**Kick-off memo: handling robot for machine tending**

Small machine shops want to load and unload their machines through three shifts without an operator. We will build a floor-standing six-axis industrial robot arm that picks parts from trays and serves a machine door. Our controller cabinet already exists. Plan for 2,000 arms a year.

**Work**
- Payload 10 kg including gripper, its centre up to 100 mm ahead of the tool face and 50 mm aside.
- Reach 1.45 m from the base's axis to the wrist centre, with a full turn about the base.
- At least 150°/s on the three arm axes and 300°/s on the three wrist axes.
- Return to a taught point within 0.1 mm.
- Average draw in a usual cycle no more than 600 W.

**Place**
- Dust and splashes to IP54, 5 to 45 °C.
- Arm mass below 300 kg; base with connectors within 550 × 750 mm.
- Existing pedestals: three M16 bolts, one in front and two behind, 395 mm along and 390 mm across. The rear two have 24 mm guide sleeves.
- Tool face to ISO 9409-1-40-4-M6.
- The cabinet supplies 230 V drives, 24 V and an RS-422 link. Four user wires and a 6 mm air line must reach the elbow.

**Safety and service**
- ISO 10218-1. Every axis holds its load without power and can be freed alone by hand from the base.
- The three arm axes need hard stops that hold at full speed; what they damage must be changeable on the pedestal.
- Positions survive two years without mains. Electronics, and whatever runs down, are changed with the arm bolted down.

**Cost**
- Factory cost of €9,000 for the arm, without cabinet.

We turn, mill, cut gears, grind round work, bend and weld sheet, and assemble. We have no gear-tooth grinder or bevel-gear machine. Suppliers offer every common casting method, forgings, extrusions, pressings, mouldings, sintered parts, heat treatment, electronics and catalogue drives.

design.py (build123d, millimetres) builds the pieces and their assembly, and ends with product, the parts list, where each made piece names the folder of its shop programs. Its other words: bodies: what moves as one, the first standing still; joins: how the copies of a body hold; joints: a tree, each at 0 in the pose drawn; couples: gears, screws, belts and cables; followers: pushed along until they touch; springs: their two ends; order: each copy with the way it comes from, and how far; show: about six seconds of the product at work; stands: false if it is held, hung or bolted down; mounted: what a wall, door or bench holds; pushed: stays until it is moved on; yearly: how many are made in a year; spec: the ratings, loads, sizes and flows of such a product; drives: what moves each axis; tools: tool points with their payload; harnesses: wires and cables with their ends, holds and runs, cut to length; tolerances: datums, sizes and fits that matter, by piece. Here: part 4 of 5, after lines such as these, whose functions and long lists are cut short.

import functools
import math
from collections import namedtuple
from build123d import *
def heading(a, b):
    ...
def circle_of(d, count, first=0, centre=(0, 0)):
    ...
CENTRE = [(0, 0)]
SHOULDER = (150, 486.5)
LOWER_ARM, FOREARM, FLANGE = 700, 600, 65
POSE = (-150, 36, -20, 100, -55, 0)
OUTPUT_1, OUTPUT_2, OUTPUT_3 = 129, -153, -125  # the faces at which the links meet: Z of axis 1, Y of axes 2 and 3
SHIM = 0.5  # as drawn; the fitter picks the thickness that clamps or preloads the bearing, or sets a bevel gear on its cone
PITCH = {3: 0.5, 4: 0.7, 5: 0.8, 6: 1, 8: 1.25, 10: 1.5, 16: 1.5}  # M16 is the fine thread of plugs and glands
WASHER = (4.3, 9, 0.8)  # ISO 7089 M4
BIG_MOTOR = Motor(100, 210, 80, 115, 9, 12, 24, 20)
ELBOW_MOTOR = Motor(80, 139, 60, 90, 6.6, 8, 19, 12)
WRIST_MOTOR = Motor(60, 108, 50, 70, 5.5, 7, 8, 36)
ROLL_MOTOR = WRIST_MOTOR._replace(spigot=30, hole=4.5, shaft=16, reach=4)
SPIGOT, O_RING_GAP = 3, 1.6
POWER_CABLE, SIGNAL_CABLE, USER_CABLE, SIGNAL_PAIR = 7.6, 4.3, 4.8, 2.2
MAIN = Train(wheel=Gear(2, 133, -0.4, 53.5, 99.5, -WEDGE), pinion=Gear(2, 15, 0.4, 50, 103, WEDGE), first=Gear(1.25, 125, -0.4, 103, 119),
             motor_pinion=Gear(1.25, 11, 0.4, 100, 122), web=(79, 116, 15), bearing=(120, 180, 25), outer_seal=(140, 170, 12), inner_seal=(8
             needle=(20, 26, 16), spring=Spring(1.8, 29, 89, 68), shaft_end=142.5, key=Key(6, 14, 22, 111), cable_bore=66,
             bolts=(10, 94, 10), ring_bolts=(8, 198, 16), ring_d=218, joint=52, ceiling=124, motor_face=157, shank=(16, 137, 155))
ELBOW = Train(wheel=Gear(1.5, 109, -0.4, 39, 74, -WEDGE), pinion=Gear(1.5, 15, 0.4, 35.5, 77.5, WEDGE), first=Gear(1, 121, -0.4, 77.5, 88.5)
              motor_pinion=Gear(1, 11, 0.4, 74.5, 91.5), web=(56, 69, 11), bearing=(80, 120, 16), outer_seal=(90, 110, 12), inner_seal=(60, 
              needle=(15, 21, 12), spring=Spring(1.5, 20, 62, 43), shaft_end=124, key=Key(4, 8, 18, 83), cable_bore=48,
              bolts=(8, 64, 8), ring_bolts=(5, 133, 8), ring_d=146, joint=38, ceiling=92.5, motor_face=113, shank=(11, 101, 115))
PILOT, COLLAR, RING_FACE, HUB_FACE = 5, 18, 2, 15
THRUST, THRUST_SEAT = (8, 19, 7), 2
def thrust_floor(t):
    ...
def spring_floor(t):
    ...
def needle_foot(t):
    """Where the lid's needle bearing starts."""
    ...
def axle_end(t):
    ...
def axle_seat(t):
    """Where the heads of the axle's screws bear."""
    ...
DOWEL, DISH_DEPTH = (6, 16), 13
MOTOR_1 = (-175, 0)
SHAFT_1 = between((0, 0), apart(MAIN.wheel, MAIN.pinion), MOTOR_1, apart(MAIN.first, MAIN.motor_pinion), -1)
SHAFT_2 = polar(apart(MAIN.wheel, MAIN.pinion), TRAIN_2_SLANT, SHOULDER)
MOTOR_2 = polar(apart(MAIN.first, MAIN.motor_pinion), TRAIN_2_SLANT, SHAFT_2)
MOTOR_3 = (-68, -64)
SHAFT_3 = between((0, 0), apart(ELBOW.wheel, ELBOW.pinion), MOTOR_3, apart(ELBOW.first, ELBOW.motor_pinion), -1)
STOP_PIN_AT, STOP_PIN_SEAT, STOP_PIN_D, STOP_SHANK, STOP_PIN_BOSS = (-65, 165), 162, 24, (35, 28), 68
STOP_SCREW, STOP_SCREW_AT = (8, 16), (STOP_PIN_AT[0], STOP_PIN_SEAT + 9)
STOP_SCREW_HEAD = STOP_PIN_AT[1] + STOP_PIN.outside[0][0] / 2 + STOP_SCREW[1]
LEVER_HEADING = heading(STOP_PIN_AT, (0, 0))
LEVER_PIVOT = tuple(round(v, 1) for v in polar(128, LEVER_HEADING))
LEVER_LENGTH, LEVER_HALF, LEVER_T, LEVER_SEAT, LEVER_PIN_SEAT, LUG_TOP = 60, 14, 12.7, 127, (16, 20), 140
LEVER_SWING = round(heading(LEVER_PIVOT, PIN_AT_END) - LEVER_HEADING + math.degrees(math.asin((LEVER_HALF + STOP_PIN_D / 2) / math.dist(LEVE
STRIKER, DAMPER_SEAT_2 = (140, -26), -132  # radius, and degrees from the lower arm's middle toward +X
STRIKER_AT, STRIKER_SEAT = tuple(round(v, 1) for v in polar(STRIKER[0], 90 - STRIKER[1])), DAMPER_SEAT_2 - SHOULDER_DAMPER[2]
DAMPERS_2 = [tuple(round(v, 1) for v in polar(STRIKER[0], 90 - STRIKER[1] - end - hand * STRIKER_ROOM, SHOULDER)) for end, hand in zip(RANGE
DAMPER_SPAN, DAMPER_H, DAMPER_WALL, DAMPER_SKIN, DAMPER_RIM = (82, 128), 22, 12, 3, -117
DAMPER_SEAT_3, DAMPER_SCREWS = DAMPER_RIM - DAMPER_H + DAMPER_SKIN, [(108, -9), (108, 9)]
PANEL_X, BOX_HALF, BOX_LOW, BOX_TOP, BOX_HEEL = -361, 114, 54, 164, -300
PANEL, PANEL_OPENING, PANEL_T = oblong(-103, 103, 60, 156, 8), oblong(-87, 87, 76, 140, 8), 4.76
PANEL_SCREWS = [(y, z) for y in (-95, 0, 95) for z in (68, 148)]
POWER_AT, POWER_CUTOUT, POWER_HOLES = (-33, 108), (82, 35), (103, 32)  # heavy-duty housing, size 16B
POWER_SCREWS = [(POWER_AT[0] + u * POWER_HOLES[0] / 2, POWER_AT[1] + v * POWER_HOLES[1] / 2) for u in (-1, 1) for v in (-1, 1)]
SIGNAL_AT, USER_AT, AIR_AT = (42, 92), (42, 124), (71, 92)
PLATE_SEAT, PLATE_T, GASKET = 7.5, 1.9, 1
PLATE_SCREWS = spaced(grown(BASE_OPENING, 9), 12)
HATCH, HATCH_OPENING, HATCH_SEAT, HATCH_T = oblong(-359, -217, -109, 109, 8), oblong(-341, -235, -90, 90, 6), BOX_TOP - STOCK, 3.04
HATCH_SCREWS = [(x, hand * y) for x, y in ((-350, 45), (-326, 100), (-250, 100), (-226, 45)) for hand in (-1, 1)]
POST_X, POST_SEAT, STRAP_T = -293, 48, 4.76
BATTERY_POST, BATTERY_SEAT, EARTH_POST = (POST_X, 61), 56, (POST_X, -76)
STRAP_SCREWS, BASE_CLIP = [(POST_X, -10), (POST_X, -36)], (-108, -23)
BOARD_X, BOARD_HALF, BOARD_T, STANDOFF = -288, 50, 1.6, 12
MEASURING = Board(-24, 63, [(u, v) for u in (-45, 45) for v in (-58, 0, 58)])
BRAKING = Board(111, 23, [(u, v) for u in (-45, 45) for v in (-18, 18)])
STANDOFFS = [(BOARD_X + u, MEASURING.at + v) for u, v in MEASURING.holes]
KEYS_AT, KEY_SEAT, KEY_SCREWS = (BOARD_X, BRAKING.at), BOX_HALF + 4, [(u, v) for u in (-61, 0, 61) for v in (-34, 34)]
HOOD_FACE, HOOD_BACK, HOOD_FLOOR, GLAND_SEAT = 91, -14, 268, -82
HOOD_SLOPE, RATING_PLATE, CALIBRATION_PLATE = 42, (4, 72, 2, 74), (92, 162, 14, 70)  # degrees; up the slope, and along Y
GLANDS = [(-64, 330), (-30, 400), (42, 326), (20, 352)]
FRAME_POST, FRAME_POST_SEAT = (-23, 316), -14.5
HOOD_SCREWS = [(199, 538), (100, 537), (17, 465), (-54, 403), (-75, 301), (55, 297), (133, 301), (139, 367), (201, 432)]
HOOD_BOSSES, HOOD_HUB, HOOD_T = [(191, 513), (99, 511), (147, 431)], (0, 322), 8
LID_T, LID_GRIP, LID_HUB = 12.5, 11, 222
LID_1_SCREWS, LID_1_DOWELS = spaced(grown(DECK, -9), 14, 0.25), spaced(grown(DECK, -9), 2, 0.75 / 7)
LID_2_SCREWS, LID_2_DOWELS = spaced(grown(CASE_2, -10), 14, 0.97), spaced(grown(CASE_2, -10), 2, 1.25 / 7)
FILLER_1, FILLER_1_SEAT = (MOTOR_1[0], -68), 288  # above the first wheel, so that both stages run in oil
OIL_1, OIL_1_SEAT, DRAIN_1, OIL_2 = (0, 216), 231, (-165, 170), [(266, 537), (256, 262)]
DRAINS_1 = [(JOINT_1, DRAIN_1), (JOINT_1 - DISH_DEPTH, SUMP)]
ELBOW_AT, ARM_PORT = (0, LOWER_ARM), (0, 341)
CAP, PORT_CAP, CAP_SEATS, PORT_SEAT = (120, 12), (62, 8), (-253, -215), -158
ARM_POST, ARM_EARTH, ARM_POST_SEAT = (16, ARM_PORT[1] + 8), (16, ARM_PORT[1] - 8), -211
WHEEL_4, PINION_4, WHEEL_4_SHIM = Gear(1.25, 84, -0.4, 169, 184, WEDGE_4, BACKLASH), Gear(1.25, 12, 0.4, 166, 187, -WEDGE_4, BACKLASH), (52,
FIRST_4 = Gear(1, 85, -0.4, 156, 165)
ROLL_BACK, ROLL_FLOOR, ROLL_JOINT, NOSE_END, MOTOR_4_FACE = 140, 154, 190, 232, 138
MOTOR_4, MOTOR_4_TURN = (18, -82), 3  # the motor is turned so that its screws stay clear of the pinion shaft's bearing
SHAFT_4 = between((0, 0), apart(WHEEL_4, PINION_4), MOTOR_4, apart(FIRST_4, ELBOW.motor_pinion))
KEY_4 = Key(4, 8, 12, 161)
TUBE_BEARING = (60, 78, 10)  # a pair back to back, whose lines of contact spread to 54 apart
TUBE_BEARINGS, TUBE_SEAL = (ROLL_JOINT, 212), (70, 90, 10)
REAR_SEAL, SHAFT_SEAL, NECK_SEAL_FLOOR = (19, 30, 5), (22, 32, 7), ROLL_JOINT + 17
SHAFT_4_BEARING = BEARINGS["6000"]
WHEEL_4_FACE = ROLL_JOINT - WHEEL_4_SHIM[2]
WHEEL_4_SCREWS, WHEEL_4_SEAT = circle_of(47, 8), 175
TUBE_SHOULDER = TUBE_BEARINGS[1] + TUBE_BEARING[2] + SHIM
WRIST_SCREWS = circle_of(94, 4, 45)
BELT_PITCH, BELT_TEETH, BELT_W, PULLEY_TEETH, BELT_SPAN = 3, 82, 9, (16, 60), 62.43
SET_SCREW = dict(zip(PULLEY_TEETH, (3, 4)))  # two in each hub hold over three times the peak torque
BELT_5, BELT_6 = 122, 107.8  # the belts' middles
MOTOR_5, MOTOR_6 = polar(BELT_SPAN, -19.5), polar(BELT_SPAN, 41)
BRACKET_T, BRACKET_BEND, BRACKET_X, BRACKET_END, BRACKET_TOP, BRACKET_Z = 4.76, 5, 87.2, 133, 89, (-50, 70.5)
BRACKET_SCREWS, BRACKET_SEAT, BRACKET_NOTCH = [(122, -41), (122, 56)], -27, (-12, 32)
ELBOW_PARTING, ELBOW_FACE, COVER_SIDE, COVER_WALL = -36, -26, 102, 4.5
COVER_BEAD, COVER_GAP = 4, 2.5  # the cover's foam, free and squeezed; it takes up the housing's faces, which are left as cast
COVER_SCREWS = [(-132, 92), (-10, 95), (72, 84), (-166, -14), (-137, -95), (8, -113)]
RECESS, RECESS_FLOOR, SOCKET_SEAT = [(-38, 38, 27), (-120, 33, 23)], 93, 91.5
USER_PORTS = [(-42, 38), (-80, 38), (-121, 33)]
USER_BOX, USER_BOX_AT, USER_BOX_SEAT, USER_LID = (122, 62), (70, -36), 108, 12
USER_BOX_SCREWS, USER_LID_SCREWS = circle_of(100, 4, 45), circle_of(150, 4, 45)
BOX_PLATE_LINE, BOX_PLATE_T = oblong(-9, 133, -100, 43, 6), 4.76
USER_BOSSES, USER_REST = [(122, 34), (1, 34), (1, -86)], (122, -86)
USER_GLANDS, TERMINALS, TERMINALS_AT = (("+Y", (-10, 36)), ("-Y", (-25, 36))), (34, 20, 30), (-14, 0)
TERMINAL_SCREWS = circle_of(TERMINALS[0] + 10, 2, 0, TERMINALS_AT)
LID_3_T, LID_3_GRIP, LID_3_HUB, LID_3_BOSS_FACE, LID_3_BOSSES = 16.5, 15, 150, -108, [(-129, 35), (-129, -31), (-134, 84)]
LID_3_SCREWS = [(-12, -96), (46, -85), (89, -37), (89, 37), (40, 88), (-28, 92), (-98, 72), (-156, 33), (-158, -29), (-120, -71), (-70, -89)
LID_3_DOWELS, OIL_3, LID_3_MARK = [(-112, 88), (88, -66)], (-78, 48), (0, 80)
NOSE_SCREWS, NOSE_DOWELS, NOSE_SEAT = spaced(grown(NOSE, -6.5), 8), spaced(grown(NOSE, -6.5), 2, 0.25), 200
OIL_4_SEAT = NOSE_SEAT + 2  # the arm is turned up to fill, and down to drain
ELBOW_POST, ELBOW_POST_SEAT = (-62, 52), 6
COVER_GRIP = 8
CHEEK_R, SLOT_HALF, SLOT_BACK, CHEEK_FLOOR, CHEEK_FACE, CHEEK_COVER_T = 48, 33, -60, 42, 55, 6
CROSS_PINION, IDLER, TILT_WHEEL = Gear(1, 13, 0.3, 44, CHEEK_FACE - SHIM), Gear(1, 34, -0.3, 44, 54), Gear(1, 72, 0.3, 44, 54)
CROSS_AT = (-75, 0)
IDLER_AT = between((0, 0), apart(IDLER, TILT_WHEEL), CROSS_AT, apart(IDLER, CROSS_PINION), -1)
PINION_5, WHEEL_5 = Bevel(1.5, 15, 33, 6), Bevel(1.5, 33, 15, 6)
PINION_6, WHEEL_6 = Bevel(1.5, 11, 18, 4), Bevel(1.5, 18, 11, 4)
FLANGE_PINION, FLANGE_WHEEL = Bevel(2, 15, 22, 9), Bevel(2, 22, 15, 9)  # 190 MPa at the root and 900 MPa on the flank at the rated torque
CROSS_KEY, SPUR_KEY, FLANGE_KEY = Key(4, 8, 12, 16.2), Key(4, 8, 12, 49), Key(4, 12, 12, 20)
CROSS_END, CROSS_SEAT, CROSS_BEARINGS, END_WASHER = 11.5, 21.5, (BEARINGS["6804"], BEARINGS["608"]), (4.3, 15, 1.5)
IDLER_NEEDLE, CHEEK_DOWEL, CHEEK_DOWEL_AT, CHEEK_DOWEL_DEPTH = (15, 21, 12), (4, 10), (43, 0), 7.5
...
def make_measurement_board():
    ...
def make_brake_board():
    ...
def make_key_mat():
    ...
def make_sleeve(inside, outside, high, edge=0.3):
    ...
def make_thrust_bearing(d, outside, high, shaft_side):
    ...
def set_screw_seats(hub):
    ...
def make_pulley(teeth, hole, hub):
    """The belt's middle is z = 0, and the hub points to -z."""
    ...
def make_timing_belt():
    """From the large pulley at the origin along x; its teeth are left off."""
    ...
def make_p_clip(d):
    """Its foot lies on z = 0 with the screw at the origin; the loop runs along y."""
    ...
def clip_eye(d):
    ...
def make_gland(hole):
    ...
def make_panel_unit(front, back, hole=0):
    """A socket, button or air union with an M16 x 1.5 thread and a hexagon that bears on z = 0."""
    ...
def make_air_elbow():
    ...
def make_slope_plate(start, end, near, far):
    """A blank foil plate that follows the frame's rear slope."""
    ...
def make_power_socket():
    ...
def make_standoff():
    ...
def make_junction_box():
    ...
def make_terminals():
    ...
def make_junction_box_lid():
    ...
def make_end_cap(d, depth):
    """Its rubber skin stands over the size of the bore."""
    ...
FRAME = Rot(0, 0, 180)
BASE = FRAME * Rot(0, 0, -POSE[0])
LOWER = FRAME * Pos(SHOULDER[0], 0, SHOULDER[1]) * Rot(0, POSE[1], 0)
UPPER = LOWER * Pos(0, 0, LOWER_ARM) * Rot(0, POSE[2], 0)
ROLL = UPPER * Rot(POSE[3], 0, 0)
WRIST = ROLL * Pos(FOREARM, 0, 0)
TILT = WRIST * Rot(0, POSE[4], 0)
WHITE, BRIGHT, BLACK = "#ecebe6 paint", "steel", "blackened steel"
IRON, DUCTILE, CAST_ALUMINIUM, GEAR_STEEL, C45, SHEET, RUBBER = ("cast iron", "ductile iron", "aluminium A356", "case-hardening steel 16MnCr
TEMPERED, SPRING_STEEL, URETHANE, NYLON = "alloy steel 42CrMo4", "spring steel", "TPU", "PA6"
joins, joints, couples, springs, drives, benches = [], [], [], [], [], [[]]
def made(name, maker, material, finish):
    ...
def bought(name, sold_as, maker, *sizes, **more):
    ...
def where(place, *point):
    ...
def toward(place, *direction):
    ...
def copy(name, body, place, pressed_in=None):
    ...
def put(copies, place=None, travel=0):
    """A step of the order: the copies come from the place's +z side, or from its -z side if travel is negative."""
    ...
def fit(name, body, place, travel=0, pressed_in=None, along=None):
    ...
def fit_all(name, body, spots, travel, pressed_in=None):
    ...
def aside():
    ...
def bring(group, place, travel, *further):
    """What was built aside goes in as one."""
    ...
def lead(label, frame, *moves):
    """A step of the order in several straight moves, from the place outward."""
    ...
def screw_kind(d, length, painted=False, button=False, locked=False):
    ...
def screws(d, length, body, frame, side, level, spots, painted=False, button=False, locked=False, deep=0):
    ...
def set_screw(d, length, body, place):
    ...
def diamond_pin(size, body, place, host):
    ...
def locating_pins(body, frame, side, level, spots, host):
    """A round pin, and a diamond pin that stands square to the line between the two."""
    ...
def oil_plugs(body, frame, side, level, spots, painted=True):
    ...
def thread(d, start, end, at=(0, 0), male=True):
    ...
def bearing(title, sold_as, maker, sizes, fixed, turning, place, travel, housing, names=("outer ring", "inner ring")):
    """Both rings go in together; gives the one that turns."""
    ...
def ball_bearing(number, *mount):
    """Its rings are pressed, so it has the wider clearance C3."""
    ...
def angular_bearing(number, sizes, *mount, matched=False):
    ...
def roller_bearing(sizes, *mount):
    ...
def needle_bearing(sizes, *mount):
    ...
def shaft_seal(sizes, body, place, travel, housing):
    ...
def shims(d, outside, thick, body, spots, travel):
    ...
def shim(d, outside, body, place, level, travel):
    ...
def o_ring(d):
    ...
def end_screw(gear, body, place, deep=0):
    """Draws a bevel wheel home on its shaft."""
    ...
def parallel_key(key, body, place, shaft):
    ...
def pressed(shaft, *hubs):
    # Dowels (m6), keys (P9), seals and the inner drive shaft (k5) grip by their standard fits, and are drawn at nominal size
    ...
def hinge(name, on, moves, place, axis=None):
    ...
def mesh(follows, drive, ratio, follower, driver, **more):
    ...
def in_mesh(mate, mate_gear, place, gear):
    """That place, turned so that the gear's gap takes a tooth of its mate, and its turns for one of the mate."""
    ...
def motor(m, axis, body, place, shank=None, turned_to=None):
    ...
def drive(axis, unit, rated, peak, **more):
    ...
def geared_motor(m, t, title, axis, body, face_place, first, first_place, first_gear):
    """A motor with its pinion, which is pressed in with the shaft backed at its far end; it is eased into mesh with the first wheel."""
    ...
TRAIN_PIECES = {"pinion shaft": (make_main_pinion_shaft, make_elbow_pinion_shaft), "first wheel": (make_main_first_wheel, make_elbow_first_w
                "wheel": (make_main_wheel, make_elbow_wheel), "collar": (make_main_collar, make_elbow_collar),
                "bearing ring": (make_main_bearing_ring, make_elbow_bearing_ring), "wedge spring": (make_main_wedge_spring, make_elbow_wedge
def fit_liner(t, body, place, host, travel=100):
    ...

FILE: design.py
def gear_train(t, axis, case, on, output, frame, side, level, centre, shaft_at, turn, lid, rim, grip, rim_screws, rim_dowels, dish=0):
    """Fills a gear case and closes it. on: the case's body; output: the large wheel's."""
    # The oil, and the liquid sealant under lid and bearing ring, are not drawn
    # The teeth are left as hobbed and hardened, as the shop has no gear grinder
    title, spin = "Main" if t is MAIN else "Elbow", f"pinion shaft {axis}"
    piece = lambda name, material=GEAR_STEEL, finish=BRIGHT: made(f"{title} {name}", TRAIN_PIECES[name][t is ELBOW], material, finish)
    middle, beside, back = frame * seat(side, level, centre), frame * seat(side, level, shaft_at), "-" + side[1]
    wheel_place, over = middle * Rot(0, 0, turn), Rot(180, 0, 0)
    shaft_place, ratio = in_mesh(wheel_place, t.wheel, beside, t.pinion)
    shaft_seal(t.inner_seal, on, middle * Pos(0, 0, t.ceiling + t.inner_seal[2]) * over, 30, case)
    bearing(f"Thrust bearing {THRUST[0]}", "thrust ball bearing {} x {} x {}".format(*THRUST), make_thrust_bearing, THRUST, on, spin,
            beside * Pos(0, 0, thrust_floor(t) - THRUST[2]), -50, case, names=("housing washer", "shaft washer"))
    fit(made("Plunger", make_plunger, C45, BLACK), spin, shaft_place * Pos(0, 0, t.shaft_end), -50)
    needle_bearing(t.needle, on, spin, beside * Pos(0, 0, t.ceiling + 0.5), -30, case)
    aside()
    shaft = fit(piece("pinion shaft"), spin, shaft_place)
    parallel_key(t.key, spin, shaft_place, shaft)
    first = fit(piece("first wheel"), spin, shaft_place, 50, shaft)
    coil = fit(piece("wedge spring", SPRING_STEEL), spin, shaft_place * Pos(0, 0, spring_floor(t)), 50)
    springs.append({"copy": coil, "from": [spin, where(beside, 0, 0, spring_floor(t))], "to": [spin, where(beside, 0, 0, spring_floor(t) + t.spring.fitted)]})
    bring(spin, beside, -90)
    aside()
    wheel = fit(piece("wheel"), output, wheel_place)
    fit_liner(t, output, middle * Pos(0, 0, axle_end(t)), wheel)
    bring(f"wheel {axis}", middle, -115)
    locating_pins(on, frame, back, level + t.joint + dish + 10, rim_dowels, case)
    aside()
    cover = fit(lid, on, frame)
    needle_bearing(t.needle, on, spin, beside * Pos(0, 0, needle_foot(t)), 30, cover)
    bring(f"lid {axis}", middle, -70)
    screws(rim, 25, on, frame, back, level + t.joint + dish - grip, rim_screws, True)
    inner = roller_bearing(t.bearing, on, output, middle * Pos(0, 0, COLLAR), -60, None)
    fit(piece("collar", C45), output, middle, -30, wheel)
    shim(t.outer_seal[1], t.bearing[1] - 1, on, middle, COLLAR - SHIM, -30)
    aside()
    ring = fit(piece("bearing ring", C45, WHITE), on, middle)
    shaft_seal(t.outer_seal, on, middle * Pos(0, 0, RING_FACE + 2), 20, ring)
    bring(f"bearing ring {axis}", middle, -30)
    m, d, count = t.ring_bolts
    screws(m, 20 if t is MAIN else 16, on, middle, "-Z", RING_FACE + m + 0.5, circle_of(d, count), locked=t is MAIN)
    shims(t.bearing[0], 5 * t.bearing[0] // 4, SHIM, output, [middle], -10)
    pressed(wheel, inner)
    hinge(spin, on, spin, beside * Pos(0, 0, t.ceiling))
    mesh(spin, f"axis {axis}", ratio if axis == 2 else -ratio, shaft, wheel)
    return first, shaft_place, t.first


def main_motor(t, m, axis, body, frame, side, level, at, turn, stage, screw, length):
    place = frame * seat(side, level + t.motor_face, at, turn)
    fit(o_ring(m.spigot - 4), body, place * Pos(0, 0, -SPIGOT - O_RING_GAP / 2), 10)
    unit = geared_motor(m, t, "Main" if t is MAIN else "Elbow", axis, body, place, *stage)
    screws(screw, length, body, place, "+Z", m.flange, circle_of(m.circle, 4, 45), t is MAIN, deep=m.length)
    return unit


def clip_kind(d):
    return bought(f"P-clip {d}", f"cushioned cable clip DIN 3016, {d} x 15, for M6", make_p_clip, d, material="steel", finish="zinc steel", grams=0.6 * d)


def p_clip(d, body, place, deep=110):
    """It is sprung round the harness, and closed by its screw."""
    clip = fit(clip_kind(d), body, place, deep)
    screw, = screws(6, 12, body, place, "+Z", 2, CENTRE, locked=True, deep=deep)
    return {"by": clip, "at": where(place, clip_eye(d)[0], 0, clip_eye(d)[1]), "along": toward(place, 0, 1, 0), **({} if body == "base" else {"after": screw})}


def gland(hole, body, place, finish=WHITE):
    name = bought(f"Cable gland {hole}", f"cable gland M16 x 1.5, closed to {hole} mm", make_gland, hole, material="PA6", finish=finish, grams=8, threads=[thread(16, 0, -8)])
    return {"by": fit(name, body, place, 12), "at": where(place, 0, 0, 16), "along": toward(place)}


def panel_unit(name, sold_as, front, back, hole, finish, body, place):
    return fit(bought(name, sold_as, make_panel_unit, front, back, hole, material="brass", finish=finish, grams=24, threads=[thread(16, 0, -8)]), body, place, back + 4)


hinge("axis 1", "base", "frame", FRAME * seat("+Z", OUTPUT_1 + 30), 1)
hinge("axis 2", "frame", "lower arm", LOWER * seat("+Y", OUTPUT_2 + 30), 2)
hinge("axis 3", "lower arm", "upper arm", UPPER * seat("+Y", OUTPUT_3 + 26), 3)
hinge("axis 4", "upper arm", "forearm", UPPER * seat("+X", TUBE_BEARINGS[1]), 4)
hinge("axis 5", "forearm", "tilt body", WRIST * seat("+Y", 0), 5)
hinge("axis 6", "tilt body", "flange", TILT * seat("+X", TILT_NOSE), 6)

# ---------------------------------------------------------------- the gear case of axes 1 and 2, the base and the lower arm
frame_1 = fit(made("Frame", make_frame, DUCTILE, WHITE), "frame", FRAME)
stage_1 = gear_train(MAIN, 1, frame_1, "frame", "base", FRAME, "+Z", OUTPUT_1, (0, 0), SHAFT_1, -POSE[0],
                     made("Gear lid 1", make_gear_lid_1, DUCTILE, WHITE), 6, LID_GRIP, LID_1_SCREWS, LID_1_DOWELS, DISH_DEPTH)
stage_2 = gear_train(MAIN, 2, frame_1, "frame", "lower arm", FRAME, "+Y", OUTPUT_2, SHOULDER, SHAFT_2, POSE[1],
                     made("Gear lid 2", make_gear_lid_2, DUCTILE, WHITE), 6, LID_GRIP, LID_2_SCREWS, LID_2_DOWELS)
oil_plugs("frame", FRAME, "+Y", OIL_1_SEAT, [OIL_1], False)
oil_plugs("frame", FRAME, "+Z", FILLER_1_SEAT, [FILLER_1])
oil_plugs("frame", FRAME, "-Y", OUTPUT_2 + MAIN.joint - LID_GRIP, OIL_2)
for drain_level, drain_at in DRAINS_1:
    oil_plugs("frame", FRAME, "-Z", drain_level - LID_GRIP, [drain_at])
fit(made("Stop pin", make_stop_pin, C45, WHITE), "frame", FRAME * seat("-Z", STOP_PIN_SEAT, STOP_PIN_AT), 30)
set_screw(*STOP_SCREW, "frame", FRAME * seat("+Y", STOP_SCREW_HEAD, STOP_SCREW_AT))


def shoulder_stops(body, spots, host):
    fit_all(made("Shoulder damper", make_shoulder_damper, URETHANE, "#e6e1cf plastic"), body, spots, 10)
    fit_all(made("Stop stud", make_stop_stud, TEMPERED, WHITE), body, spots, 50, host)


shoulder_stops("frame", [FRAME * seat("-Y", DAMPER_SEAT_2, at) for at in DAMPERS_2], "Gear lid 2-1")
aside()
fit(made("Base", make_base, IRON, WHITE), "base", BASE)
pivot = BASE * seat("+Z", LEVER_SEAT, LEVER_PIVOT, LEVER_HEADING)
fit(made("Stop lever", make_stop_lever, SHEET, "zinc steel"), "stop lever", pivot * Pos(0, 0, 0.2), 10)
fit(made("Lever pin", make_lever_pin, TEMPERED, BLACK), "base", pivot, 40, "Base-1")
bring("base", BASE, -60)
screws(10, 40, "base", BASE, "-Z", OUTPUT_1 + axle_seat(MAIN), circle_of(*MAIN.bolts[1:]))
fit_liner(MAIN, "base", BASE * seat("-Z", OUTPUT_1 + axle_seat(MAIN)), "Base-1")
joints.append({"name": "stop lever", "type": "hinge", "on": "base", "moves": "stop lever", "at": where(pivot), "axis": [0, 0, 1], "range": [-LEVER_SWING, LEVER_SWING], "holds_by": "load"})  # it lies where the pin left it
aside()
arm_1 = fit(made("Lower arm", make_lower_arm, DUCTILE, WHITE), "lower arm", LOWER)
shoulder_stops("lower arm", [LOWER * seat("+Y", STRIKER_SEAT, STRIKER_AT)], arm_1)
bring("lower arm", LOWER * seat("-Y", 0), 60)
screws(10, 40, "lower arm", LOWER, "-Y", OUTPUT_2 + axle_seat(MAIN), circle_of(*MAIN.bolts[1:]))
fit_liner(MAIN, "lower arm", LOWER * seat("-Y", OUTPUT_2 + axle_seat(MAIN)), arm_1, 160)

# ---------------------------------------------------------------- the upper arm, on a bench of its own
aside()
elbow_1 = fit(made("Elbow housing", make_elbow_housing, CAST_ALUMINIUM, WHITE), "upper arm", UPPER)
stage_3 = gear_train(ELBOW, 3, elbow_1, "upper arm", "lower arm", UPPER, "+Y", OUTPUT_3, (0, 0), SHAFT_3, -POSE[2],
                     made("Gear lid 3", make_gear_lid_3, CAST_ALUMINIUM, WHITE), 5, LID_3_GRIP, LID_3_SCREWS, LID_3_DOWELS)
fit(made("Damper", make_damper, RUBBER, "#e6e1cf plastic"), "upper arm", UPPER, 25, along=UPPER * seat("-Y", 0))
screws(4, 10, "upper arm", UPPER, "-Y", DAMPER_RIM - DAMPER_H, DAMPER_SCREWS, button=True, locked=True)
oil_plugs("upper arm", UPPER, "-Y", OUTPUT_3 + ELBOW.joint - LID_3_GRIP, [OIL_3])

ahead = lambda level, at=(0, 0), turn=0: UPPER * seat("+X", level, at, turn)
tube_place = ROLL * seat("+X", 0)
shaft_4_place, ratio_4 = in_mesh(tube_place, WHEEL_4, ahead(0, SHAFT_4), PINION_4)
shaft_seal(REAR_SEAL, "upper arm", ahead(ROLL_FLOOR - 12.5), 50, elbow_1)

ball_bearing("6804", "upper arm", "outer shaft", ahead(ROLL_FLOOR - 7), 50, elbow_1)
shaft_4_bearing = ball_bearing("6000", "upper arm", "pinion shaft 4", ahead(ROLL_FLOOR - SHAFT_4_BEARING[2], SHAFT_4), 50, elbow_1)
aside()
shaft_4 = fit(made("Roll pinion shaft", make_roll_pinion_shaft, GEAR_STEEL, BRIGHT), "pinion shaft 4", shaft_4_place)
parallel_key(KEY_4, "pinion shaft 4", shaft_4_place, shaft_4)
first_4 = fit(made("Roll first wheel", make_roll_first_wheel, GEAR_STEEL, BRIGHT), "pinion shaft 4", shaft_4_place, -25, shaft_4)
bring("pinion shaft 4", shaft_4_place, 50)
pressed(shaft_4, shaft_4_bearing)
aside()
nose_1 = fit(made("Forearm bearing housing", make_forearm_bearing_housing, CAST_ALUMINIUM, WHITE), "upper arm", UPPER)
ball_bearing("6000", "upper arm", "pinion shaft 4", ahead(ROLL_JOINT, SHAFT_4), -15, nose_1)
# A sleeve through the empty rear seat backs the front inner ring while the tube is pressed in; the rear bearing follows, pressed on both rings.
front_bearing = angular_bearing("71812", TUBE_BEARING, "upper arm", "forearm", ahead(TUBE_BEARINGS[1]), 30, nose_1)
shims(TUBE_BEARING[0], 68, SHIM, "forearm", [ahead(TUBE_SHOULDER - SHIM)], 15)
shaft_seal(TUBE_SEAL, "upper arm", UPPER * seat("-X", NOSE_END), -15, nose_1)
tube_1 = fit(made("Forearm tube", make_forearm_tube, DUCTILE, WHITE), "forearm", tube_place, 50)
pressed(tube_1, front_bearing, angular_bearing("71812", TUBE_BEARING, "upper arm", "forearm", ahead(TUBE_BEARINGS[0]), -20, nose_1))
shaft_seal(SHAFT_SEAL, "forearm", tube_place * seat("-Z", NECK_SEAL_FLOOR), 20, tube_1)
shims(*WHEEL_4_SHIM, "forearm", [ahead(WHEEL_4_FACE)], -10)
wheel_4 = fit(made("Roll wheel", make_roll_wheel, GEAR_STEEL, BRIGHT), "forearm", tube_place, -20)
screws(5, 25, "forearm", tube_place, "-Z", WHEEL_4_SEAT, WHEEL_4_SCREWS, locked=True)
locating_pins("upper arm", UPPER, "-X", ROLL_JOINT + 6.5, NOSE_DOWELS, nose_1)
bring("forearm", tube_place, 40)
screws(5, 20, "upper arm", UPPER, "+X", NOSE_SEAT, NOSE_SCREWS, True)
oil_plugs("upper arm", UPPER, "+X", OIL_4_SEAT, [MOTOR_4])
hinge("pinion shaft 4", "upper arm", "pinion shaft 4", ahead(ROLL_FLOOR, SHAFT_4))
mesh("pinion shaft 4", "axis 4", ratio_4, shaft_4, wheel_4)
motor_4_place = UPPER * seat("-X", MOTOR_4_FACE, MOTOR_4, 180 + MOTOR_4_TURN)
motor_4 = geared_motor(ROLL_MOTOR, ELBOW, "Elbow", 4, "upper arm", motor_4_place, first_4, shaft_4_place, FIRST_4)
screws(4, 16, "upper arm", motor_4_place, "+Z", ROLL_MOTOR.flange, circle_of(ROLL_MOTOR.circle, 4, 45), deep=ROLL_MOTOR.length)

# The wrist's gears are set from the flange back to the drive shafts
cheek = lambda side, at=(0, 0), level=0: WRIST * seat(side, 0) * Pos(*at, level)
flange_place, tilt_wheel_place, input_place = TILT * seat("+X", 0, turn=POSE[5]), TILT * seat("+Y", 0), WRIST * seat("-X", CROSS_AT[0])
flange_pinion_place, ratio_flange = in_mesh(flange_place, FLANGE_WHEEL, TILT * seat("-Y", 0), FLANGE_PINION)
trains = {}
for axis_number, cheek_side, last, bevels in ((5, "+Y", tilt_wheel_place, (WHEEL_5, PINION_5)), (6, "-Y", flange_pinion_place, (WHEEL_6, PINION_6))):
    idler_stage = in_mesh(last, TILT_WHEEL, cheek(cheek_side, IDLER_AT), IDLER)
    cross_stage = in_mesh(idler_stage[0], IDLER, cheek(cheek_side, CROSS_AT), CROSS_PINION)
    trains[axis_number] = (cheek_side, idler_stage, cross_stage, in_mesh(cross_stage[0], bevels[0], input_place, bevels[1]))
shaft_places = {n: trains[n][3][0] * Pos(0, 0, FOREARM + CROSS_AT[0]) * Rot(180, 0, 0) for n in trains}
SHAFT_BODY = {5: "outer shaft", 6: "inner shaft"}


def pulley(teeth, hole, hub, body, place, travel, along=None):
    d, length, seats = SET_SCREW[teeth], (hub - hole) // 2, set_screw_seats(hub)
    name = bought(f"Pulley {teeth} bore {hole}", f"toothed pulley {teeth}-3M-09 with flanges, bored {hole}", make_pulley, teeth, hole, hub, material="aluminium 6061", finish="aluminium",
                  grams=round(teeth ** 2 / 42), threads=[{"male": False, "d": d, "pitch": PITCH[d], "from": where(at, 0, 0, -length), "to": where(at)} for at in seats])
    lock = lambda: [set_screw(d, length, body, place * at) for at in seats]
    return fit(name, body, place, travel, along=along), lock


sideways = UPPER * seat("+Y", 0)
large_5, lock_5 = pulley(PULLEY_TEETH[1], REAR_SEAL[0], 29, "outer shaft", UPPER * seat("-X", BELT_5), 115, sideways)
large_6, lock_6 = pulley(PULLEY_TEETH[1], INNER_SHAFT.outside[0][0], 20, "inner shaft", ahead(BELT_6), 115, sideways)

# ---------------------------------------------------------------- the wrist, which is changed whole with its drive shafts
aside()
wrist_1 = fit(made("Wrist housing", make_wrist_housing, CAST_ALUMINIUM, WHITE), "forearm", WRIST)
fit(made("Tilt damper", make_tilt_damper, RUBBER, "#e6e1cf plastic"), "forearm", WRIST, 110, along=WRIST * seat("+X", 0))
screws(4, 10, "forearm", WRIST, "+X", SLOT_BACK + TILT_DAMPER_EAR[2], TILT_DAMPER_SCREWS, button=True, locked=True, deep=100)
aside()
fit(made("Tilt body", make_tilt_body, DUCTILE, WHITE), "tilt body", TILT)
aside()
flange_1 = fit(made("Tool flange", make_tool_flange, TEMPERED, BLACK), "flange", flange_place)
aside()
nose_ring = fit(made("Nose ring", make_nose_ring, C45, BLACK), "tilt body", TILT * seat("+X", 0))
shaft_seal(FLANGE_SEAL, "tilt body", TILT * seat("-X", NOSE_RING.inside[0][2]), 10, nose_ring)
bring("nose ring", flange_place, -50)
for bearing_level in (FLANGE_SEAT + FLANGE_BEARING[2], FLANGE_SEAT):
    pressed(flange_1, angular_bearing("7905", FLANGE_BEARING, "tilt body", "flange", flange_place * Pos(0, 0, bearing_level), -40, None, matched=True))
fit(made("Flange sleeve", make_flange_sleeve, C45, BLACK), "tilt body", TILT * seat("+X", 0), -40)
fit(made("Flange spacer", make_flange_spacer, C45, BLACK), "flange", flange_place, -35)
shim(FLANGE_KEY.shaft, FLANGE_HUB[0], "flange", flange_place, FLANGE_HUB[1], -20)
parallel_key(FLANGE_KEY, "flange", flange_place, flange_1)
flange_wheel = fit(made("Flange bevel wheel", make_flange_bevel_wheel, GEAR_STEEL, BRIGHT), "flange", flange_place, -25, flange_1)
end_screw(FLANGE_WHEEL, "flange", flange_place)
bring("flange", flange_place, 50)
screws(3, 12, "tilt body", TILT, "+X", TILT_NOSE + 6, NOSE_RING_SCREWS, locked=True)
oil_plugs("tilt body", TILT, "-X", TILT_PLUG_SEAT, CENTRE)
bring("tilt body", WRIST * seat("+X", 0), 100)
# The bearings of axis 5 are pressed on their journals at the bench, and slide into the cheeks.
tilt_bearing = lambda side: ball_bearing("6810", "forearm", "tilt body", cheek(side, level=CHEEK_FLOOR - TILT_BEARING[2]), -25, None)
aside()
last_wheels = {5: fit(made("Tilt wheel", make_tilt_wheel, GEAR_STEEL, BRIGHT), "tilt body", tilt_wheel_place)}
shim(TILT_BEARING[0], 55, "tilt body", tilt_wheel_place, CHEEK_FLOOR, -20)
pressed(last_wheels[5], tilt_bearing("+Y"))
diamond_pin(DOWEL, "tilt body", tilt_wheel_place * seat("-Z", TILT_HALF + DOWEL[1] - TILT_DOWEL_DEPTH, TILT_DOWEL, 90), last_wheels[5])
bring("tilt wheel", tilt_wheel_place, 35)
screws(5, 25, "tilt body", tilt_wheel_place, "+Z", TILT_SEAT, TILT_SCREWS, locked=True)
aside()
trunnion = fit(made("Trunnion", make_trunnion, C45, BLACK), "tilt body", TILT * seat("-Y", 0))
pressed(trunnion, tilt_bearing("-Y"))
head_bearing = angular_bearing("7902", PINION_BEARING, "tilt body", "flange pinion", cheek("-Y", level=TRUNNION_IN), -10, trunnion)
shim(PINION_BEARING[0], 19, "flange pinion", flange_pinion_place, TRUNNION_IN - SHIM, -5)
flange_pinion = fit(made("Flange bevel pinion", make_flange_bevel_pinion, GEAR_STEEL, BRIGHT), "flange pinion", flange_pinion_place, -35)
pressed(flange_pinion, head_bearing, angular_bearing("7902", PINION_BEARING, "tilt body", "flange pinion", cheek("-Y", level=TRUNNION_OUT - PINION_BEARING[2]), 20, trunnion))
shim(PINION_BEARING[0], 19, "flange pinion", flange_pinion_place, TRUNNION_OUT, 15)
parallel_key(SPUR_KEY, "flange pinion", flange_pinion_place, flange_pinion)
last_wheels[6] = fit(made("Turn wheel", make_turn_wheel, GEAR_STEEL, BRIGHT), "flange pinion", flange_pinion_place, 15, flange_pinion)
bring("trunnion", flange_pinion_place, 50)
screws(3, 16, "tilt body", TILT * seat("-Y", 0), "+Z", TRUNNION_SEAT, TRUNNION_SCREWS, locked=True, deep=15)
hinge("flange pinion", "tilt body", "flange pinion", cheek("-Y", level=TRUNNION_IN))
mesh("flange pinion", "axis 6", ratio_flange, flange_pinion, flange_wheel)
bevel_wheels = {}
for axis_number, title, maker in ((5, "Tilt bevel wheel", make_tilt_bevel_wheel), (6, "Turn bevel wheel", make_turn_bevel_wheel)):
    cheek_side, (idler_place, idler_ratio), (cross_place, cross_ratio), _ = trains[axis_number]
    idler_body, cross_body = f"idler {axis_number}", f"cross shaft {axis_number}"
    made(title, maker, GEAR_STEEL, BRIGHT)
    aside()
    cross = fit(made("Cross shaft", make_cross_shaft, GEAR_STEEL, BRIGHT), cross_body, cross_place)
    inboard = ball_bearing("6804", "forearm", cross_body, cheek(cheek_side, CROSS_AT, CROSS_SEAT), -25, None)
    shim(CROSS_KEY.shaft, 18, cross_body, cross_place, CROSS_SEAT - SHIM, -15)
    parallel_key(CROSS_KEY, cross_body, cross_place, cross)
    if axis_number == 6:  # the small wheel passes through the bearing's seat
        bevel_wheels[6] = fit(title, cross_body, cross_place, -15)
        end_screw(WHEEL_6, cross_body, cross_place)
    bring(cross_body, cross_place, 55)
    aside()
    fit(made("Idler pin", make_idler_pin, TEMPERED, BRIGHT), "forearm", cheek(cheek_side, PIN_AT) * Rot(0, 0, THROW))
    fit(made("Idler sleeve", make_idler_sleeve, GEAR_STEEL, BRIGHT), "forearm", cheek(cheek_side, IDLER_AT) * Rot(0, 0, -THROW), -20)
    bring(f"idler pin {axis_number}", idler_place, 20)
    aside()
    idler = fit(made("Idler gear", make_idler_gear, GEAR_STEEL, BRIGHT), idler_body, idler_place)
    needle_bearing(IDLER_NEEDLE, idler_body, "forearm", idler_place * Pos(0, 0, CHEEK_FLOOR + 0.5), 15, idler)
    bring(idler_body, idler_place, 20)
    screws(4, 30, "forearm", cheek(cheek_side), "+Z", PIN_SCREW_SEAT, [PIN_AT], locked=True)
    diamond_pin(CHEEK_DOWEL, "forearm", cheek(cheek_side, CHEEK_DOWEL_AT, CHEEK_FACE - CHEEK_DOWEL_DEPTH), wrist_1)
    shim(CROSS_BEARINGS[1][0], 12, cross_body, cross_place, CROSS_PINION.end, 10)
    aside()
    cheek_cover = fit(made("Cheek cover", make_cheek_cover, CAST_ALUMINIUM, WHITE), "forearm", cheek(cheek_side, level=CHEEK_FACE))
    ball_bearing("608", "forearm", cross_body, cheek(cheek_side, CROSS_AT, CHEEK_FACE), -10, cheek_cover)
    bring(f"cheek cover {axis_number}", cross_place, 15)
    screws(4, 12, "forearm", cheek(cheek_side), "+Z", CHEEK_FACE + CHEEK_GRIP, CHEEK_SCREWS, True)
    if axis_number == 5:  # the large wheel goes onto its shaft when that stands in both bearings, and is drawn home through the other cheek
        bevel_wheels[5] = lead(copy(title, cross_body, cross_place), cheek(cheek_side), (0, 0, CROSS_END - CROSS_SEAT), (-100, 0, 0))
        end_screw(WHEEL_5, cross_body, cross_place, 60)
    pressed(cross, bevel_wheels[axis_number], inboard)
    hinge(idler_body, "forearm", idler_body, cheek(cheek_side, IDLER_AT, IDLER.start))
    hinge(cross_body, "forearm", cross_body, cheek(cheek_side, CROSS_AT, CROSS_SEAT))
    mesh(idler_body, "axis 5" if axis_number == 5 else "flange pinion", idler_ratio, idler, last_wheels[axis_number])
    mesh(cross_body, idler_body, cross_ratio, cross, idler)
# The small pinion is led past the large wheel into mesh, and its bearings then slide over its tail
bevel_pinions = {6: lead(copy(made("Turn bevel pinion", make_turn_bevel_pinion, GEAR_STEEL, BRIGHT), "inner shaft", trains[6][3][0]), WRIST, (-4.2, 0, 0), (-0.6, -1.3, 0), (0, -1.2, 0), (-60, 0, 0))}
shim(6, 8, "inner shaft", input_place, PINION_6_BEARINGS[1] - SHIM, 25)
aside()
sleeve = fit(made("Wrist input sleeve", make_wrist_input_sleeve, "aluminium 6061-T6", "aluminium"), "forearm", input_place)
input_bearing = ball_bearing("6803", "forearm", "outer shaft", input_place * Pos(0, 0, INPUT_BEARINGS[0]), -10, sleeve)
shim(17, 20, "outer shaft", input_place, INPUT_BEARINGS[0] - SHIM, -5)
bevel_pinions[5] = fit(made("Tilt bevel pinion", make_tilt_bevel_pinion, GEAR_STEEL, BRIGHT), "outer shaft", trains[5][3][0], -40)
pressed(bevel_pinions[5], input_bearing, ball_bearing("6803", "forearm", "outer shaft", input_place * Pos(0, 0, INPUT_BEARINGS[1]), 30, sleeve))
shaft_seal(SHAFT_SEAL, "forearm", input_place * seat("-Z", INPUT_END), -20, sleeve)
tail_bearing = ball_bearing("MR106", "outer shaft", "inner shaft", input_place * Pos(0, 0, PINION_6_BEARINGS[1]), -45, None)
needle_bearing(PINION_6_NEEDLE, "outer shaft", "inner shaft", input_place * Pos(0, 0, PINION_6_BEARINGS[0]), -15, bevel_pinions[5])
bring("wrist input", input_place, 65)
screws(3, 10, "forearm", input_place, "+Z", INPUT_SEAT + 4, INPUT_SCREWS, locked=True)
joins += [[tail_bearing, bevel_pinions[6], "glue"], ["Bearing MR106 outer ring-1", bevel_pinions[5], "glue"]]
for axis_number, shaft_body in SHAFT_BODY.items():
    hinge(shaft_body, "forearm", shaft_body, input_place * Pos(0, 0, 30))
    mesh(shaft_body, f"cross shaft {axis_number}", trains[axis_number][3][1], bevel_pinions[axis_number], bevel_wheels[axis_number])
lock_shaft = lambda number, plug: [set_screw(*HEX_SCREWS[plug][:2], SHAFT_BODY[number], shaft_places[number] * flat * Pos(0, 0, HEX_SCREWS[plug][1])) for flat in socket_screws(plug)]
fit(made("Inner drive shaft", make_inner_drive_shaft, C45, BLACK), "inner shaft", shaft_places[6], -20)
lock_shaft(6, HEX_6)
aside()
outer_shaft = fit(made("Outer drive shaft", make_outer_drive_shaft, C45, BLACK), "outer shaft", shaft_places[5])
ball_bearing("6700", "outer shaft", "inner shaft", ahead(OUTER_ENDS[0]), -30, outer_shaft)
bring("outer shaft", shaft_places[5], -390)
lock_shaft(5, HEX_5)
bring("wrist", tube_place, 390)
for screw_at in WRIST_SCREWS:
    lead(copy(screw_kind(8, 25, True), "forearm", WRIST * seat("+X", WRIST_SEAT, screw_at)), WRIST, (25.5, 0, 0), (0, *screw_at))
lock_5()
lock_6()
aside()
fit(made("Motor bracket", make_motor_bracket, SHEET, "zinc steel"), "upper arm", UPPER)
wrist_motors, wrist_motor_places, small = {}, {}, {}
for axis_number, motor_at, belt_level in ((5, MOTOR_5, BELT_5), (6, MOTOR_6, BELT_6)):
    motor_place = wrist_motor_places[axis_number] = UPPER * seat("-X", BRACKET_X, motor_at, 180 * (axis_number == 5))
    wrist_motors[axis_number] = motor(WRIST_MOTOR, axis_number, "upper arm", motor_place)
    put(wrist_motors[axis_number], motor_place, 45)
    motor_holes = circle_of(WRIST_MOTOR.circle, 4, 45)
    fit_all(bought("Washer M4", "ISO7089 M4", make_sleeve, *WASHER, 0), "upper arm", [motor_place * seat("+Z", WRIST_MOTOR.flange, at) for at in motor_holes], WRIST_MOTOR.length)
    screws(4, 12, "upper arm", motor_place, "+Z", WRIST_MOTOR.flange + WASHER[2], motor_holes, locked=True, deep=WRIST_MOTOR.length)
    small[axis_number], lock_small = pulley(PULLEY_TEETH[0], WRIST_MOTOR.shaft, 14, f"rotor {axis_number}", ahead(belt_level, motor_at), 40)
    lock_small()
bring("wrist motors", sideways, 2, (-5, 0, 0), (0, 0, 130))
screws(6, 16, "upper arm", UPPER, "+Y", BRACKET_SEAT + BRACKET_T, BRACKET_SCREWS, locked=True)
bought("Timing belt", f"timing belt HTD 3M, 3 mm pitch, 9 wide, endless, {BELT_PITCH * BELT_TEETH} long", make_timing_belt, material="rubber", finish="black rubber", grams=5, flexible=True)
for axis_number, motor_at, belt_level, large in ((5, MOTOR_5, BELT_5, large_5), (6, MOTOR_6, BELT_6, large_6)):
    belt = copy("Timing belt", "upper arm", ahead(belt_level - BELT_W / 2, turn=heading((0, 0), motor_at)))
    # The endless belt is looped over its pulleys as the bracket goes in, and tensioned by sliding the motor
    benches[-1].append({"put": [belt], "in_place": "wound"})
    mesh(f"motor {axis_number}", SHAFT_BODY[axis_number], PULLEY_TEETH[1] / PULLEY_TEETH[0], small[axis_number], large, belt=belt)
motor_3 = main_motor(ELBOW, ELBOW_MOTOR, 3, "upper arm", UPPER, "+Y", OUTPUT_3, MOTOR_3, 0, stage_3, 6, 20)
bring("upper arm", sideways, 40)
screws(8, 30, "lower arm", LOWER, "-Y", OUTPUT_3 + axle_seat(ELBOW), circle_of(*ELBOW.bolts[1:], 0, ELBOW_AT))
fit_liner(ELBOW, "lower arm", LOWER * seat("-Y", OUTPUT_3 + axle_seat(ELBOW), ELBOW_AT), arm_1, 140)

# ---------------------------------------------------------------- the large motors, and what holds the harness
motor_1 = main_motor(MAIN, BIG_MOTOR, 1, "frame", FRAME, "+Z", OUTPUT_1, MOTOR_1, 0, stage_1, 8, 25)
motor_2 = main_motor(MAIN, BIG_MOTOR, 2, "frame", FRAME, "+Y", OUTPUT_2, MOTOR_2, 180, stage_2, 8, 25)
# Ratios 100.8, 100.8, 79.9, 54.1, 45.7 and 49.8; the controller limits the peaks to what gears and belts bear
drive(1, motor_1, 620, 1200)
drive(2, motor_2, 620, 1300)
drive(3, motor_3, 220, 450)
drive(4, motor_4, 45, 100)
drive(5, wrist_motors[5], 24, 33, **{"with": "axis 4"})
drive(6, wrist_motors[6], 12, 18, **{"with": "axis 5"})  # and with axis 4
aside()
fit(made("Harness bracket", make_harness_bracket, SHEET, "zinc steel"), "base", BASE * Pos(0, 0, POST_SEAT))
# This clip is closed round the harness on the bench, and both go in through the panel's opening
base_clip = p_clip(20, "base", BASE * seat("+Z", POST_SEAT + STRAP_T, BASE_CLIP, 90), 25)
bring("harness bracket", BASE, 29, (-170, 0, 0), (0, 0, 7), (-120, 0, 0))
screws(6, 16, "base", BASE, "+Z", POST_SEAT + STRAP_T, STRAP_SCREWS, locked=True, deep=110)
frame_glands = [gland(hole, "frame", FRAME * seat("-Y", GLAND_SEAT, at)) for at, hole in zip(GLANDS, (POWER_CABLE, SIGNAL_CABLE) * 2)]
battery_place = BASE * seat("+Z", BATTERY_SEAT, BATTERY_POST, 90)
aside()
fit(bought("Battery", "lithium battery 3.6 V 7.2 Ah, C size, with leads", make_sleeve, 0, 25, 50, 1, material="steel", finish="white plastic", grams=50), "base", battery_place * seat("+Y", -25, clip_eye(25)))
joins.append([fit(clip_kind(25), "base", battery_place, 40, along=battery_place * seat("+Y", 0)), "Battery-1", "clamp"])
bring("battery", battery_place, 10, (-35, 0, 0), (0, 0, 25), (0, 130, 0))
screen_screw, = screws(6, 12, "base", battery_place, "+Z", 2, CENTRE, deep=125)
earth_screw, = screws(6, 12, "base", BASE, "+Z", POST_SEAT, [EARTH_POST], deep=115)
panel_face = PANEL_X - GASKET - PANEL_T
on_panel = lambda at: BASE * seat("-X", panel_face, at)
fit(made("Panel gasket", make_panel_gasket, RUBBER, "black rubber"), "base", BASE * seat("+X", PANEL_X - (GASKET + GASKET_T) / 2), -10)
fit(made("Connector panel", make_connector_panel, SHEET, WHITE), "base", BASE * seat("+X", panel_face), -10)
screws(6, 16, "base", BASE, "-X", panel_face, PANEL_SCREWS, button=True, locked=True)
fit(bought("Power socket", "heavy-duty bulkhead socket 16B, 40 pins and earth, 10 A", make_power_socket, material="aluminium", finish="grey paint", grams=210), "base", on_panel(POWER_AT), 20)
screws(4, 10, "base", BASE, "-X", panel_face - 4, POWER_SCREWS)
SOCKET, UNION = [(15, 0, 6), (12, 6, 15)], [(14, 0, 12), (11, 12, 15)]
panel_unit("Signal socket", "panel socket M12, 8 pins, M16 thread", SOCKET, 12, 0, "nickel", "base", on_panel(SIGNAL_AT))
panel_unit("User socket", "panel socket M12, 4 pins, M16 thread, with moulded leads", SOCKET, 12, 0, "nickel", "base", on_panel(USER_AT))
panel_unit("Air union", "push-in bulkhead union for 6 mm hose, M16 thread", UNION, 14, 4, "black plastic", "base", on_panel(AIR_AT))
frame_clip = p_clip(20, "frame", FRAME * seat("+Y", FRAME_POST_SEAT, FRAME_POST))
arm_clip = p_clip(16, "lower arm", LOWER * seat("+Y", ARM_POST_SEAT, ARM_POST, 180))
arm_earth_screw, = screws(6, 10, "lower arm", LOWER, "+Y", ARM_POST_SEAT, [ARM_EARTH], deep=60)
elbow_clip = p_clip(16, "upper arm", UPPER * seat("+Y", ELBOW_POST_SEAT, ELBOW_POST, 115))

# ---------------------------------------------------------------- board, covers and caps
plate_level = PLATE_SEAT - GASKET - PLATE_T
fit(made("Bottom gasket", make_bottom_gasket, RUBBER, "black rubber"), "base", BASE * Pos(0, 0, PLATE_SEAT - (GASKET + GASKET_T) / 2), -10)
fit(made("Bottom plate", make_bottom_plate, SHEET, "zinc steel"), "base", BASE * Pos(0, 0, plate_level), -10)
screws(6, 16, "base", BASE, "-Z", plate_level, PLATE_SCREWS, button=True, locked=True)
key_place = BASE * seat("+Y", KEY_SEAT + GASKET, KEYS_AT, 180)
fit(made("Key plate gasket", make_key_plate_gasket, RUBBER, "black rubber"), "base", key_place * Pos(0, 0, -(GASKET + GASKET_T) / 2), 10)
aside()
key_plate = fit(made("Key plate", make_key_plate, SHEET, WHITE), "base", key_place)

bought("Standoff", "blind self-clinching standoff M3 x 12", make_standoff, material="steel", finish="zinc steel", grams=1, threads=[thread(3, STANDOFF, STANDOFF - 6, male=False)])
fit_all("Standoff", "base", [key_place * seat("-Z", HATCH_T, at) for at in BRAKING.holes], -14, key_plate)
joins.append([fit(made("Key mat", make_key_mat, RUBBER, "black rubber"), "base", key_place, -14), key_plate, "glue"])
board_place = key_place * seat("-Z", HATCH_T - STANDOFF, turn=180)
fit(made("Brake board", make_brake_board, "FR4", "green"), "base", board_place, 10)
screws(3, 6, "base", board_place, "+Z", BOARD_T, BRAKING.holes)
bring("key plate", key_place, 45)
screws(6, 12, "base", key_place, "+Z", HATCH_T, KEY_SCREWS, True, True, True)
hatch_top = HATCH_SEAT + GASKET + HATCH_T
fit(made("Board lid gasket", make_board_lid_gasket, RUBBER, "black rubber"), "base", BASE * Pos(0, 0, HATCH_SEAT + (GASKET - GASKET_T) / 2), 10)
aside()
board_lid = fit(made("Board lid", make_board_lid, SHEET, WHITE), "base", BASE * Pos(0, 0, HATCH_SEAT + GASKET))
fit_all("Standoff", "base", [BASE * seat("-Z", hatch_top, at) for at in STANDOFFS], -14, board_lid)
board_place = BASE * seat("-Z", hatch_top - STANDOFF, (BOARD_X, MEASURING.at), 180)
fit(made("Measurement board", make_measurement_board, "FR4", "green"), "base", board_place, 10)
screws(3, 6, "base", board_place, "+Z", BOARD_T, MEASURING.holes)
bring("board lid", BASE, 29, (-200, 0, 0))
screws(6, 12, "base", BASE, "+Z", hatch_top, HATCH_SCREWS, True, True, True)
inward = FRAME * seat("-Y", HOOD_FACE + (GASKET + GASKET_T) / 2)
fit(made("Frame cover gasket", make_frame_cover_gasket, RUBBER, "black rubber"), "frame", inward, -10)
fit(made("Frame cover", make_frame_cover, CAST_ALUMINIUM, WHITE), "frame", FRAME * Pos(0, HOOD_FACE + GASKET, 0), -10, along=inward)
screws(6, 16, "frame", FRAME, "+Y", HOOD_FACE + GASKET + HOOD_T - 1, HOOD_SCREWS, True, locked=True)
for title, size, colour in (("Rating plate", RATING_PLATE, "aluminium"), ("Calibration plate", CALIBRATION_PLATE, WHITE)):
    bought(title, f"self-adhesive aluminium label {size[1] - size[0]} x {size[3] - size[2]}", make_slope_plate, *size, material="aluminium", finish=colour, grams=7)
    joins.append([fit(title, "frame", FRAME, 10, along=FRAME * Rot(0, -HOOD_SLOPE, 0)), frame_1, "glue"])


def end_cap(size, place):
    name = bought(f"End cap {size[0]}", "sealing cap VK {} x {}, rubber-covered steel".format(*size), make_end_cap, *size, material=RUBBER, finish=WHITE, grams=round(size[0] ** 2 / 110))
    fit(name, "lower arm", place, 20, arm_1)


for cap_at, cap_level in zip(((0, 0), ELBOW_AT), CAP_SEATS):
    end_cap(CAP, LOWER * seat("-Y", cap_level, cap_at))
end_cap(PORT_CAP, LOWER * seat("+Y", PORT_SEAT, ARM_PORT))
shims(6, 12, COVER_GAP, "upper arm", [UPPER * seat("+Y", ELBOW_FACE, at) for at in COVER_SCREWS], 5)  # the cover lands on these, which set the squeeze of its foam
bought("Elbow cover seal", f"formed-in-place gasket, closed-cell PU foam, {COVER_BEAD} thick", make_elbow_cover_seal, material="foam", finish="white plastic", grams=8)
benches[-1].append({"put": [copy("Elbow cover seal", "upper arm", UPPER)], "in_place": "poured"})
joins.append(["Elbow cover seal-1", elbow_1, "glue"])
lead(copy(made("Elbow cover", make_elbow_cover, CAST_ALUMINIUM, WHITE), "upper arm", UPPER), UPPER, (COVER_GAP - COVER_BEAD, 0, 0), (0, 170, 0))
screws(6, 20, "upper arm", UPPER, "+Y", ELBOW_FACE + COVER_GRIP, COVER_SCREWS, True)
in_recess = [UPPER * seat("+Y", SOCKET_SEAT, at) for at in USER_PORTS]
panel_unit("Blind cap", "blanking cap M16 x 1.5", [(21, 0, 4), (34, 4, 14)], 9, 0, WHITE, "upper arm", in_recess[0])
cover_gland = gland(USER_CABLE, "upper arm", in_recess[1], "light grey plastic")
air_elbow = fit(bought("Air elbow", "push-in swivel bulkhead elbow for 6 mm hose, M16 thread", make_air_elbow, material="PA6", finish="black plastic", grams=22, threads=[thread(16, 0, -8)]),
                "upper arm", in_recess[2], 18)
fit(made("Box plate", make_box_plate, SHEET, "zinc steel"), "upper arm", UPPER * seat("-Y", USER_BOX_SEAT + BOX_PLATE_T), -10)
screws(6, 16, "upper arm", UPPER, "+Y", USER_BOX_SEAT + BOX_PLATE_T, USER_BOSSES, locked=True)
box_place = UPPER * seat("+Y", USER_BOX_SEAT + BOX_PLATE_T, USER_BOX_AT)
box_ports = [seat(name, int(name[0] + "1") * USER_BOX[0] / 2, at) for name, at in USER_GLANDS]
ENCLOSURE = "die-cast enclosure 122 x 122 x 74"
fit(bought("Junction box", ENCLOSURE, make_junction_box, material="aluminium", finish="black paint", grams=480,
           threads=[thread(4, USER_BOX[1], USER_BOX[1] - 14, at, False) for at in USER_LID_SCREWS] + [thread(3, 4, 0.4, at, False) for at in TERMINAL_SCREWS]
           + [{"male": False, "d": 16, "pitch": 1.5, "from": where(port), "to": where(port, 0, 0, -4)} for port in box_ports]), "upper arm", box_place, 10)
screws(5, 10, "upper arm", box_place, "+Z", 4, USER_BOX_SCREWS)
fit(bought("Terminal strip", "feed-through terminal block, 4 poles, 8 mm pitch, with two feet", make_terminals, material="PA6", finish="grey plastic", grams=30), "upper arm", box_place * seat("+Z", 4, TERMINALS_AT), 70)
screws(3, 6, "upper arm", box_place, "+Z", 7, TERMINAL_SCREWS, deep=60)
box_glands = [gland(USER_CABLE, "upper arm", box_place * port, "light grey plastic") for port in box_ports]
fit(bought("Junction box lid", ENCLOSURE + ", lid", make_junction_box_lid, material="aluminium", finish="black paint", grams=190), "upper arm", box_place * Pos(0, 0, USER_BOX[1]), 10)
screws(4, 16, "upper arm", box_place, "+Z", USER_BOX[1] + USER_LID - 4, USER_LID_SCREWS)

# ================================================================ wiring
# Supply, all from the controller's cabinet, whose stop circuit cuts the drives and lets the brakes fall:
#   motor phases, 230 V: power socket pins 1 to 24, four a motor (U, V, W, earth); 6 A for motors 1 and 2, 3.5 A for motor 3, 1.5 A for motors 4 to 6,
#     and about twice that for under a second; the socket's earth contact has its own wire to the base, and pin 28 earths the lower arm
#   brakes, 24 V, 2.6 A: pins 25 and 26 to the brake board, which has a diode and an outlet for each; pin 27, backed up by a battery unit at the cabinet, feeds its six keys, each of which frees one brake
#   measurement board, 24 V, 0.3 A, and its RS-422 link: signal socket; each resolver takes 4 V rms at 10 kHz through a cable whose screen is earthed at the base;
#     with the mains off, the battery keeps the count by short pulses, at 0.25 mA for three years
#   user's signals, 24 V, 1 A: user socket to the junction box on the elbow, and on to the tool; air, 8 bar: base union to elbow union
# Through the joints the harness runs loose and greased, with no sheath, so that each wire, screened pair and hose twists by itself. Its clips are closed
# with the axes at mid-range (0, 9 and -90 degrees). Counted only from the middle of the bend before each axle to the bend or clip behind it
# (230, 215 and 190 mm), the twist is then 780, 460 and 820 degrees a metre each way; the pairs bear 910, the wires 2000
PHASES = {1: ("AWG18", 6), 2: ("AWG18", 6), 3: ("AWG20", 3.5), 4: ("AWG24", 1.5), 5: ("AWG24", 1.5), 6: ("AWG24", 1.5)}
BRAKE_AMPS = {1: 0.6, 2: 0.6, 3: 0.5, 4: 0.3, 5: 0.3, 6: 0.3}
USER_CORES = [(net, str(pin), str(pin), colour, 1) for pin, (net, colour) in enumerate((("USER+", "brown"), ("USER A", "white"), ("USER-", "blue"), ("USER B", "black")), 1)]


def via(frame, *points):
    return [where(frame, *point) for point in points]


def tied(*run):
    return {"via": list(run), "cover": "ties"}


def end(on, by, place, **more):
    return {**({"on": on} if on else {}), "by": by, "at": where(place), "out": toward(place), "row": toward(place, 1, 0, 0), **more}


def breakout(frame, at, along):
    return {"at": where(frame, *at), "along": toward(frame, *along)}


def behind_panel(at, depth):
    return BASE * seat("+X", panel_face + depth, at)


def resolver_cable(axis, start, stop, **more):
    nets = zip(("EXC" + "AB"[axis > 3], "GND", *(f"{winding}{axis}{end}" for winding in ("SIN", "COS") for end in "+-"), "SCREEN"), ("white", "brown", "green", "yellow", "grey", "pink", "black"))
    return {"kind": "7x0.08 screened robot cable, three twisted pairs and a drain wire", "d": SIGNAL_CABLE, "from": start, "to": stop, **more,
            "cores": [[net, str(pin), str(pin), colour, 0.04] for pin, (net, colour) in enumerate(nets, 1)]}


def resolver_pairs(axis):
    """Inside the arm each winding has a thin pair of its own; those of sine and cosine are screened."""
    *cores, drain = resolver_cable(axis, None, None)["cores"]
    plain, screened = "2x0.08 PTFE robot cable, a twisted pair", "3x0.08 screened PTFE robot cable, a twisted pair and a drain wire"
    return [{"kind": kind, "d": SIGNAL_PAIR, "from": f"board{axis}", "to": f"r{axis}", "cores": pair}
            for kind, pair in ((plain, cores[:2]), (screened, [*cores[2:4], drain]), (screened, [*cores[4:], drain]))]


def motor_cores(axis):
    amps = PHASES[axis][1]
    return [(f"U{axis}", "black", amps), (f"V{axis}", "brown", amps), (f"W{axis}", "grey", amps), ("PE", "green-yellow", 0),
            (f"BRAKE{axis}", "red", BRAKE_AMPS[axis]), ("BRAKE-", "blue", BRAKE_AMPS[axis])]


def motor_wires(axis):
    return [[net, f"power.{4 * axis - 4 + pin}" if pin < 5 else f"brakes.{2 * axis + pin - 6}", f"m{axis}.{pin}",
             f"{PHASES[axis][0] if pin < 5 else 'AWG24'} flex PTFE 600 V {colour}", amps] for pin, (net, colour, amps) in enumerate(motor_cores(axis), 1)]


def inline_plug(number, side, **more):
    """Where the leads of motors 1 and 2 meet the harness, behind their glands."""
    return end(None, "Micro-Fit 2x4" if number % 2 else "Mini-Fit 2x3", FRAME * seat(side, -34, GLANDS[number]), body="frame", **more)
